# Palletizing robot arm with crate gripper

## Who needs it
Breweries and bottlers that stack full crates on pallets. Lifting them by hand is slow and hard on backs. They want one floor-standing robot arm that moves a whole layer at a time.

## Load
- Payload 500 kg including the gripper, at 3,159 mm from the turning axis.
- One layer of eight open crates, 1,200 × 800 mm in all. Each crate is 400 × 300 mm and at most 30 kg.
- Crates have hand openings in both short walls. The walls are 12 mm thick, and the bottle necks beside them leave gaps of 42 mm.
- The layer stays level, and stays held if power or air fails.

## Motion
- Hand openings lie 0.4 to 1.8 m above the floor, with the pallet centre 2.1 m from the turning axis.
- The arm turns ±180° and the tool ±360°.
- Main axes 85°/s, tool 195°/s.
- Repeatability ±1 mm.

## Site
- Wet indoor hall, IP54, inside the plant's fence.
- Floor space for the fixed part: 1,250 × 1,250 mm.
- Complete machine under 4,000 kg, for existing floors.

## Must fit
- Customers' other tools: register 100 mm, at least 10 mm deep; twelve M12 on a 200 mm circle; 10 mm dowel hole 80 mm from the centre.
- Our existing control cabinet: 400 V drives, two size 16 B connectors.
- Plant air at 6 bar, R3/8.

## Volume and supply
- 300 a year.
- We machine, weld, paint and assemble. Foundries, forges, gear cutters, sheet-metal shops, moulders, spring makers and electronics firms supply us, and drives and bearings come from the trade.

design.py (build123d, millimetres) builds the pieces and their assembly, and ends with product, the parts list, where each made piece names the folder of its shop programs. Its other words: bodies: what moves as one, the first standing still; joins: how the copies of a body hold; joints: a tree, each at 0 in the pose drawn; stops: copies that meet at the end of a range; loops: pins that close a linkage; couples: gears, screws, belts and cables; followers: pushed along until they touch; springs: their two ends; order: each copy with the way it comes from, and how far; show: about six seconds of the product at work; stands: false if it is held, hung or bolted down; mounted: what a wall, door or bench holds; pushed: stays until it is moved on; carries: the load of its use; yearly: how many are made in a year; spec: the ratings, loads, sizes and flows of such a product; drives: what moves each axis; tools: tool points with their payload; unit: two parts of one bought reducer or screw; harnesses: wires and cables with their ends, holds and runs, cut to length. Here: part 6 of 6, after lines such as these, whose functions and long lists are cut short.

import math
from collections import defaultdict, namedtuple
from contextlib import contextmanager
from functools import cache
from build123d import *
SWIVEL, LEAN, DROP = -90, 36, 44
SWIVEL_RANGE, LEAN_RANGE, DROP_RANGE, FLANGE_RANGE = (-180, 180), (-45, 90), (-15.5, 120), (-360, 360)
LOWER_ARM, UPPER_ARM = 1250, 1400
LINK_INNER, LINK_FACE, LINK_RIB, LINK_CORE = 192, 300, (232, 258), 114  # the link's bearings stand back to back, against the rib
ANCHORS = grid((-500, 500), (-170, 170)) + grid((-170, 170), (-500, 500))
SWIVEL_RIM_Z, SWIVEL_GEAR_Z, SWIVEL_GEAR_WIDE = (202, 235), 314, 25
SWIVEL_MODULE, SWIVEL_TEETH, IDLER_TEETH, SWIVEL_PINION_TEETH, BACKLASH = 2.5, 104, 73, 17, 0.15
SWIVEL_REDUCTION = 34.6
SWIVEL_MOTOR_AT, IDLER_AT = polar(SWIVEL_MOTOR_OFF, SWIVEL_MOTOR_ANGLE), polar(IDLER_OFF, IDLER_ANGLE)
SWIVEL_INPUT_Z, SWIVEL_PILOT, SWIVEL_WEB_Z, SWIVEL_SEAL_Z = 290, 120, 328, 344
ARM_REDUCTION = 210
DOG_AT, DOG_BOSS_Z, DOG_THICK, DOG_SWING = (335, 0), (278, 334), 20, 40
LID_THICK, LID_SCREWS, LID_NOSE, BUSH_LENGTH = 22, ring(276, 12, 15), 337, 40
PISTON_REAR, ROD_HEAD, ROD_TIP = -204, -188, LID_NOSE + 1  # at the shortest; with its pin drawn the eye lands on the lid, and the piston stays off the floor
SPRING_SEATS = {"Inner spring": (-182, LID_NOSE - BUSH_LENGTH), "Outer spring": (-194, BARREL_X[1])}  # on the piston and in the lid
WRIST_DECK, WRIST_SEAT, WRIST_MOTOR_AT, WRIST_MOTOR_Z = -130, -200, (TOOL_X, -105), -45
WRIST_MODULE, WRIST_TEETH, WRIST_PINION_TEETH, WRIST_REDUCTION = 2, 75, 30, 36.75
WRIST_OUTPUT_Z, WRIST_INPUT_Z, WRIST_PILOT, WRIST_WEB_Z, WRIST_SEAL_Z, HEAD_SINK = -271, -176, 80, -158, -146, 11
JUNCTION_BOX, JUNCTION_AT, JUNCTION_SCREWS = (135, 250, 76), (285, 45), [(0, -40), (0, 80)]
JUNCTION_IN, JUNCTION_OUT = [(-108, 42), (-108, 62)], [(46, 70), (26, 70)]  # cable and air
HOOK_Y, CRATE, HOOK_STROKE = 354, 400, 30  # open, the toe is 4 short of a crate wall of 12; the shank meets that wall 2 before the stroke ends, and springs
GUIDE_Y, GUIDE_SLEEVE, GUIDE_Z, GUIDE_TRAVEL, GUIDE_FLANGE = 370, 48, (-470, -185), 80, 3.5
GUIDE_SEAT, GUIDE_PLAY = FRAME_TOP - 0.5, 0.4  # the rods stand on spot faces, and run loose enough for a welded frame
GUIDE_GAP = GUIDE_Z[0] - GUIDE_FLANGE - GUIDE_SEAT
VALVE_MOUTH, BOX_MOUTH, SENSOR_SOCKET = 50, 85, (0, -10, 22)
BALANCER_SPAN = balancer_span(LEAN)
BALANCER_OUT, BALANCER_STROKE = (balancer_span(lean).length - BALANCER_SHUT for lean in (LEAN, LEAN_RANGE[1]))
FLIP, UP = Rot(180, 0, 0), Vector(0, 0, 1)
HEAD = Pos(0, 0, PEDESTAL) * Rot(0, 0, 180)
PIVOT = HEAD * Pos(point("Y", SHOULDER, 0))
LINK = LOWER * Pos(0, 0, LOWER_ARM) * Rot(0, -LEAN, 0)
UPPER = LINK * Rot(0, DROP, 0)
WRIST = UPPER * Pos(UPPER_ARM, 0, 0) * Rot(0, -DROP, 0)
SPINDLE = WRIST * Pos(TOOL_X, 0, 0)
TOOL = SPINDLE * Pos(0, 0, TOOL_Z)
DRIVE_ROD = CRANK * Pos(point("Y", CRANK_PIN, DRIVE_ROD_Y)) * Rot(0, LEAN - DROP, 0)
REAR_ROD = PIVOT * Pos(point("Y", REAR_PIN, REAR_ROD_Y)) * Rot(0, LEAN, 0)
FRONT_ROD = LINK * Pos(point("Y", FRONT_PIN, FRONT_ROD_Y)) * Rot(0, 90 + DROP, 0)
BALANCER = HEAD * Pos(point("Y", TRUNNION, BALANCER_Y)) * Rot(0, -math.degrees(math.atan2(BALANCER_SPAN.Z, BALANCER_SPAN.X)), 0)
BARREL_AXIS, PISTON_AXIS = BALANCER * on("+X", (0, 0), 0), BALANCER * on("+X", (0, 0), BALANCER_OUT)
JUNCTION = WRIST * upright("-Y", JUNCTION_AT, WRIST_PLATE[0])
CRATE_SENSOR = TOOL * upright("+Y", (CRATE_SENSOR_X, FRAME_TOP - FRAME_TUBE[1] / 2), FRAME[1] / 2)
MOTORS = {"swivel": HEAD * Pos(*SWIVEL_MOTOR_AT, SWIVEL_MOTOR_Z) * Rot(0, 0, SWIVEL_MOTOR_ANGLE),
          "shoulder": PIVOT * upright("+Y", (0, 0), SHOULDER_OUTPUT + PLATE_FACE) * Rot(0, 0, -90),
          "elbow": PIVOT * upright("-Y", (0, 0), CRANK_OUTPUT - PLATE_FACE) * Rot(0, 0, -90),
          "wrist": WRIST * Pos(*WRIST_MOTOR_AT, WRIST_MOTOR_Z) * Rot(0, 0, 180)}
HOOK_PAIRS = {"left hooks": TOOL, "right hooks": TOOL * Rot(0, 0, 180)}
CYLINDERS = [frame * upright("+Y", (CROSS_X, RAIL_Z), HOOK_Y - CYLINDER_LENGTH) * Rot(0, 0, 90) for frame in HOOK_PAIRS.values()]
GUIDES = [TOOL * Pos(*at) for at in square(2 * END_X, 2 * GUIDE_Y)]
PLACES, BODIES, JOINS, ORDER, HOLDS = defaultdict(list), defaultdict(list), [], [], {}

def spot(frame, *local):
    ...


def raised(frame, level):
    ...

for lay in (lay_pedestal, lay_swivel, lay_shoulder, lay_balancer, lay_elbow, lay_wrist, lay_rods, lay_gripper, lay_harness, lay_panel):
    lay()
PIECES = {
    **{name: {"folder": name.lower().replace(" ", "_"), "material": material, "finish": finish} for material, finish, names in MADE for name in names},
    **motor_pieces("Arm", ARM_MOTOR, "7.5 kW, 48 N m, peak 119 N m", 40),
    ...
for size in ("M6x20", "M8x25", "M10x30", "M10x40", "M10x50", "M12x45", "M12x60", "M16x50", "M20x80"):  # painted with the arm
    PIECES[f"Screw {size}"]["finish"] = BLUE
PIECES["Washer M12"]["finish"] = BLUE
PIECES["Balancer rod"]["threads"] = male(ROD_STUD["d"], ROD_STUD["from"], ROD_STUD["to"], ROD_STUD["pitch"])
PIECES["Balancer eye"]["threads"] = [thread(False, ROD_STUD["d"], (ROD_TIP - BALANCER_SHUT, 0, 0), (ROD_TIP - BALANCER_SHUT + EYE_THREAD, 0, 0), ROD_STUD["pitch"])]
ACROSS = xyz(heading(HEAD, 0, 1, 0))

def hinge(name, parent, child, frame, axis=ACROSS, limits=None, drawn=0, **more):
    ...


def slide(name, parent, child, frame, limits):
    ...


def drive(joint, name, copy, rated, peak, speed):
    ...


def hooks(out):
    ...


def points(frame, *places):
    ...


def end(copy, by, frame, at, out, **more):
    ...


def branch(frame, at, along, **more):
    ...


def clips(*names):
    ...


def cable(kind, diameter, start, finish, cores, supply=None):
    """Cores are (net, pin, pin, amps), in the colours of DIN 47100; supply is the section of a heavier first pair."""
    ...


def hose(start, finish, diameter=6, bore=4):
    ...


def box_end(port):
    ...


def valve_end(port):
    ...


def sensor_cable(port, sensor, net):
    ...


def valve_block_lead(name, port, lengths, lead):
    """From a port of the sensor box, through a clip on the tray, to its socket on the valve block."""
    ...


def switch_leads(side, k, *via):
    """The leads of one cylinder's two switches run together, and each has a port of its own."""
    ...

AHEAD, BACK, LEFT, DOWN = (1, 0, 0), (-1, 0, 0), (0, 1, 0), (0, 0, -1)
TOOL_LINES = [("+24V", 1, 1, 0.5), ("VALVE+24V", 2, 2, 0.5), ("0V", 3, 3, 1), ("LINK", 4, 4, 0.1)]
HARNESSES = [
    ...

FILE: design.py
    {"name": "Tool lead",
     "ends": {"wrist": end("Junction box-1", "M12 4", JUNCTION, (*JUNCTION_OUT[0], JUNCTION_BOX[2] + 10), UP), "box": box_end("link"),
              "wrist air": end("Junction box-1", "fitting", JUNCTION, (*JUNCTION_OUT[1], JUNCTION_BOX[2] + 10), UP), "valves": valve_end(4)},
     "holds": {**clips("lead top", "lead foot", "neck"), "top": branch(WRIST, (315, -28, 175), (-1, 0, 4))},
     "runs": [["wrist", 80, "top", 120, *points(WRIST, (278, -12, 216)), "lead top", 808, *points(TOOL, (0, 0, 100), (0, 0, -100)), "lead foot",
               320, *points(TOOL, (-30, 0, -366), (-72, -2, -320), (-105, 0, -220)), "neck", 265, "box"], ["wrist air", 95, "top"], ["neck", 310, "valves"]],
     "cables": [cable("4x0.14 robot cable", 3.9, "wrist", "box", TOOL_LINES), hose("wrist air", "valves", 4, 2.5)]},
    valve_block_lead("Valve lead", "valves", (115, 165), cable("3x0.14 robot cable", 3.5, "box", "block", [("RELEASE", 2, 2, 0.1), ("0V", 3, 3, 0.2), ("GRIP", 4, 4, 0.1)])),
    valve_block_lead("Pressure lead", "pressure", (150, 245), sensor_cable("box", "block", "PRESSURE")),
    {"name": "Hoses", "after": "@cylinder, right hooks",
     "ends": {**{f"port {k + 1}": {**valve_end(3 - k), "after": "Valve block-1"} for k in range(4)},
              **{f"cylinder {k + 1}": end(f"Push-in fitting-{k + 1}", "fitting", place, (0, 0, 19), UP) for k, place in enumerate(PLACES["Push-in fitting"])}},
     "holds": {**clips("hoses"), "window": branch(TOOL, (-335, -120, -283), (3, 0, -1)), "left": branch(TOOL, (50, 204, -400), (0, 2, -1)), "right": branch(TOOL, (-50, -214, -395), (0, -2, -1))},
     "runs": [*[[f"port {k + 1}", 148, "window"] for k in range(4)], ["window", 155, "hoses", 535, *points(TOOL, (0, -62, -305), (70, 10, -318), (60, 110, -340)), "left"],
              ["hoses", 246, *points(TOOL, (-65, -140, -330)), "right"],
              ["left", 125, "cylinder 1"], ["left", 185, "cylinder 2"], ["right", 120, "cylinder 3"], ["right", 176, "cylinder 4"]],
     "cables": [hose(f"port {k + 1}", f"cylinder {k + 1}") for k in range(4)]},
    switch_leads("left", 0, 200, *points(TOOL, (265, 195, -340)), "left switch", 374, "left switch, rear", 125, *points(TOOL, (-265, 197, -292))),
    switch_leads("right", 1, 325, *points(TOOL, (-215, -120, -335)), "right switch", 215, *points(TOOL, (-225, 140, -300))),
    {"name": "Crate sensor lead",
     "ends": {"sensor": end("Crate sensor-1", "M12 4", CRATE_SENSOR, SENSOR_SOCKET, LEFT), "box": box_end("crate")},
     "holds": clips("crate sensor"),
     "runs": [["sensor", 635, *points(TOOL, (-500, 470, -480), (-330, 390, -235)), "crate sensor", 400, *points(TOOL, (-120, 300, -185), (-245, 235, -185)), "box"]],
     "cables": [sensor_cable("box", "sensor", "CRATE")]},
]

product = {
    "name": "Four-axis palletizing robot with crate gripper",
    "yearly": 300,
    "pieces": PIECES,
    "bodies": dict(BODIES),
    "joins": JOINS,  # shaft seals and dowels are sold oversize for their press fits, and drawn at their nominal size
    "joints": [
        hinge("swivel", "base", "head", raised(HEAD, SWIVEL_RIM_Z[1]), UP, SWIVEL_RANGE, SWIVEL),
        # These two ranges don't combine freely: the controller keeps the angle between the arms from 20 to 169.5 degrees, short of the drive rod's dead centres,
        # and keeps the gripper off the head, the pedestal and the floor
        hinge("shoulder", "head", "lower arm", PIVOT, ACROSS, LEAN_RANGE, LEAN, after={"elbow": 25 - DROP, "flange": 90}),
        hinge("elbow", "head", "crank", PIVOT, ACROSS, DROP_RANGE, DROP, after={"shoulder": 64 - LEAN, "flange": 90}),
        hinge("upper arm pivot", "lower arm", "upper arm", UPPER),
        hinge("wrist pivot", "upper arm", "wrist", WRIST),
        hinge("flange", "wrist", "tool", raised(SPINDLE, WRIST_SEAT), UP, FLANGE_RANGE),
        hinge("drive rod pivot", "crank", "drive rod", DRIVE_ROD),
        hinge("link pivot", "upper arm", "triangular link", LINK * Pos(0, LINK_RIB[0], 0)),
        hinge("rear rod pivot", "head", "rear rod", REAR_ROD),
        hinge("front rod pivot", "triangular link", "front rod", FRONT_ROD),
        hinge("trunnions", "head", "balancer", BALANCER),
        slide("balancer stroke", "balancer", "balancer rod", BARREL_AXIS, [round(LID_NOSE - ROD_TIP - BALANCER_OUT, 1), math.ceil(BALANCER_STROKE - BALANCER_OUT)]),  # in until the eye lands on the lid
        hinge("swivel dog", "head", "swivel dog", HEAD * Pos(*DOG_AT, DOG_BOSS_Z[1]), UP, (-DOG_SWING, DOG_SWING)),
        hinge("swivel gear", "head", "swivel gear", raised(HEAD, SWIVEL_INPUT_Z), UP),
        hinge("idler", "head", "idler", HEAD * Pos(*IDLER_AT, SWIVEL_GEAR_Z), UP),
        hinge("wrist gear", "wrist", "wrist gear", raised(SPINDLE, WRIST_INPUT_Z), UP),
        hinge("swivel rotor", "head", "swivel rotor", MOTORS["swivel"], UP),
        hinge("shoulder rotor", "head", "shoulder rotor", MOTORS["shoulder"]),
        hinge("elbow rotor", "head", "elbow rotor", MOTORS["elbow"]),
        hinge("wrist rotor", "wrist", "wrist rotor", MOTORS["wrist"], UP),
        *[slide(body, "tool", body, cylinder, [0, HOOK_STROKE]) for body, cylinder in zip(HOOK_PAIRS, CYLINDERS)],
        slide("frame lift", "tool", "centring frame", raised(GUIDES[0], GUIDE_Z[0]), [0, GUIDE_TRAVEL]),
    ],
    "loops": [
        {"between": ["drive rod", "upper arm"], "at": spot(DRIVE_ROD, 0, 0, LOWER_ARM), "axis": ACROSS},
        {"between": ["rear rod", "triangular link"], "at": spot(REAR_ROD, 0, 0, LOWER_ARM), "axis": ACROSS},
        {"between": ["front rod", "wrist"], "at": spot(FRONT_ROD, 0, 0, UPPER_ARM), "axis": ACROSS},
        {"between": ["balancer rod", "lower arm"], "at": spot(BALANCER, BALANCER_SPAN.length, 0, 0), "axis": ACROSS},
    ],
    "couples": [
        {"follows": "swivel gear", "drive": "swivel", "ratio": -SWIVEL_REDUCTION, "between": ["Swivel reducer input-1", "Swivel reducer carrier-1"], "unit": True},
        {"follows": "idler", "drive": "swivel gear", "ratio": -SWIVEL_TEETH / IDLER_TEETH, "between": ["Idler gear-1", "Swivel gear-1"]},
        {"follows": "swivel rotor", "drive": "idler", "ratio": -IDLER_TEETH / SWIVEL_PINION_TEETH, "between": ["Swivel pinion-1", "Idler gear-1"]},
        {"follows": "shoulder rotor", "drive": "shoulder", "ratio": ARM_REDUCTION, "between": ["Arm reducer input-1", "Arm reducer carrier-1"], "unit": True},
        {"follows": "elbow rotor", "drive": "elbow", "ratio": ARM_REDUCTION, "between": ["Arm reducer input-2", "Arm reducer carrier-2"], "unit": True},
        {"follows": "wrist gear", "drive": "flange", "ratio": WRIST_REDUCTION, "between": ["Wrist reducer input-1", "Wrist reducer carrier-1"], "unit": True},
        {"follows": "wrist rotor", "drive": "wrist gear", "ratio": -WRIST_TEETH / WRIST_PINION_TEETH, "between": ["Wrist pinion-1", "Wrist gear-1"]},
    ],
    "followers": [{"joint": "swivel dog", "between": ["Swivel dog-1", "Base-1"], "pushed": True}],
    "stops": [
        *[{"joint": "swivel dog", "at": end, "between": ["Swivel dog-1", "Turning head-1"]} for end in (-DOG_SWING, DOG_SWING)],
        {"joint": "frame lift", "at": 0, "between": ["Pin plate-5", "Guide bush-2"]},
        {"joint": "frame lift", "at": GUIDE_TRAVEL, "between": ["Guide rod-1", "Guide bush-1"]},
        *[{"joint": body, "at": end, "between": [f"Cylinder rod-{k + 1}", f"Cylinder body-{k + 1}"]} for k, body in enumerate(HOOK_PAIRS) for end in (0, HOOK_STROKE)],
    ],
    "springs": [
        *[{"copy": f"{name}-1", "from": ["balancer rod", spot(PISTON_AXIS, 0, 0, rear)], "to": ["balancer", spot(BARREL_AXIS, 0, 0, front)]} for name, (rear, front) in SPRING_SEATS.items()],
        *[{"copy": f"Guide spring-{k + 1}", "from": ["centring frame", spot(guide, 0, 0, GUIDE_SEAT)], "to": ["tool", spot(guide, 0, 0, GUIDE_SEAT + GUIDE_GAP)]} for k, guide in enumerate(GUIDES)],
    ],
    # Motor torque x ratio x 0.85, or the reducer's rating where that is less. The payload includes the gripper.
    # Full speed is 2,900 to 3,000 rpm: the motors give the rated torque without end up to half of it, and above that for the seconds of a move.
    # Shoulder and elbow reach their peak only in an emergency stop: for speeding up, their reducers allow 17,500 N m
    "drives": [
        drive("swivel", "Swivel", 1, 3900, 10500, 85),
        drive("shoulder", "Arm", 1, 7000, 21000, 85),
        drive("elbow", "Arm", 2, 7000, 21000, 85),
        drive("flange", "Wrist", 1, 890, 2200, 195),
        *[{"joint": body, "by": [f"Cylinder body-{k + 1}", f"Cylinder rod-{k + 1}"], "rated": 1050, "peak": 1170, "speed": 100, "brake": False} for k, body in enumerate(HOOK_PAIRS)],
    ],
    "tools": [{"on": "Tool flange-1", "at": spot(TOOL), "payload_kg": 500}],
    "carries": [{"on": [f"Hook bar-{k + 1}" for k in range(4)], "newtons": 2800}],  # what the payload leaves for crates
    "harnesses": HARNESSES,
    "order": ORDER,
    "stands": False,  # anchored inside the cell's fence, which keeps people from the linkage and belongs to the plant
    "mounted": ["Foot plate-1", *[f"Anchor-{k + 1}" for k in range(len(ANCHORS))]],
    "show": [
        {"move": {"shoulder": 14, "elbow": 14}, "seconds": 0.8},
        {"move": hooks(HOOK_STROKE), "seconds": 0.3},
        {"move": {"shoulder": -30, "elbow": -30}, "seconds": 1},
        {"move": {"swivel": 180, "flange": -90}, "seconds": 2.2},
        {"move": {"shoulder": 10, "elbow": -6}, "seconds": 0.9},
        {"move": hooks(0), "seconds": 0.3},
        {"move": {"shoulder": -20, "elbow": -24}, "seconds": 0.7},
        {"move": {"swivel": 0, "flange": 0, "shoulder": 0, "elbow": 0}, "seconds": 2.2},
    ],
    "spec": {
        "grams": 3310000,
        "volts": 400,
        "ip": 54,
        "mates": [["Tool flange-1", "PCD 200"]],
    },
}
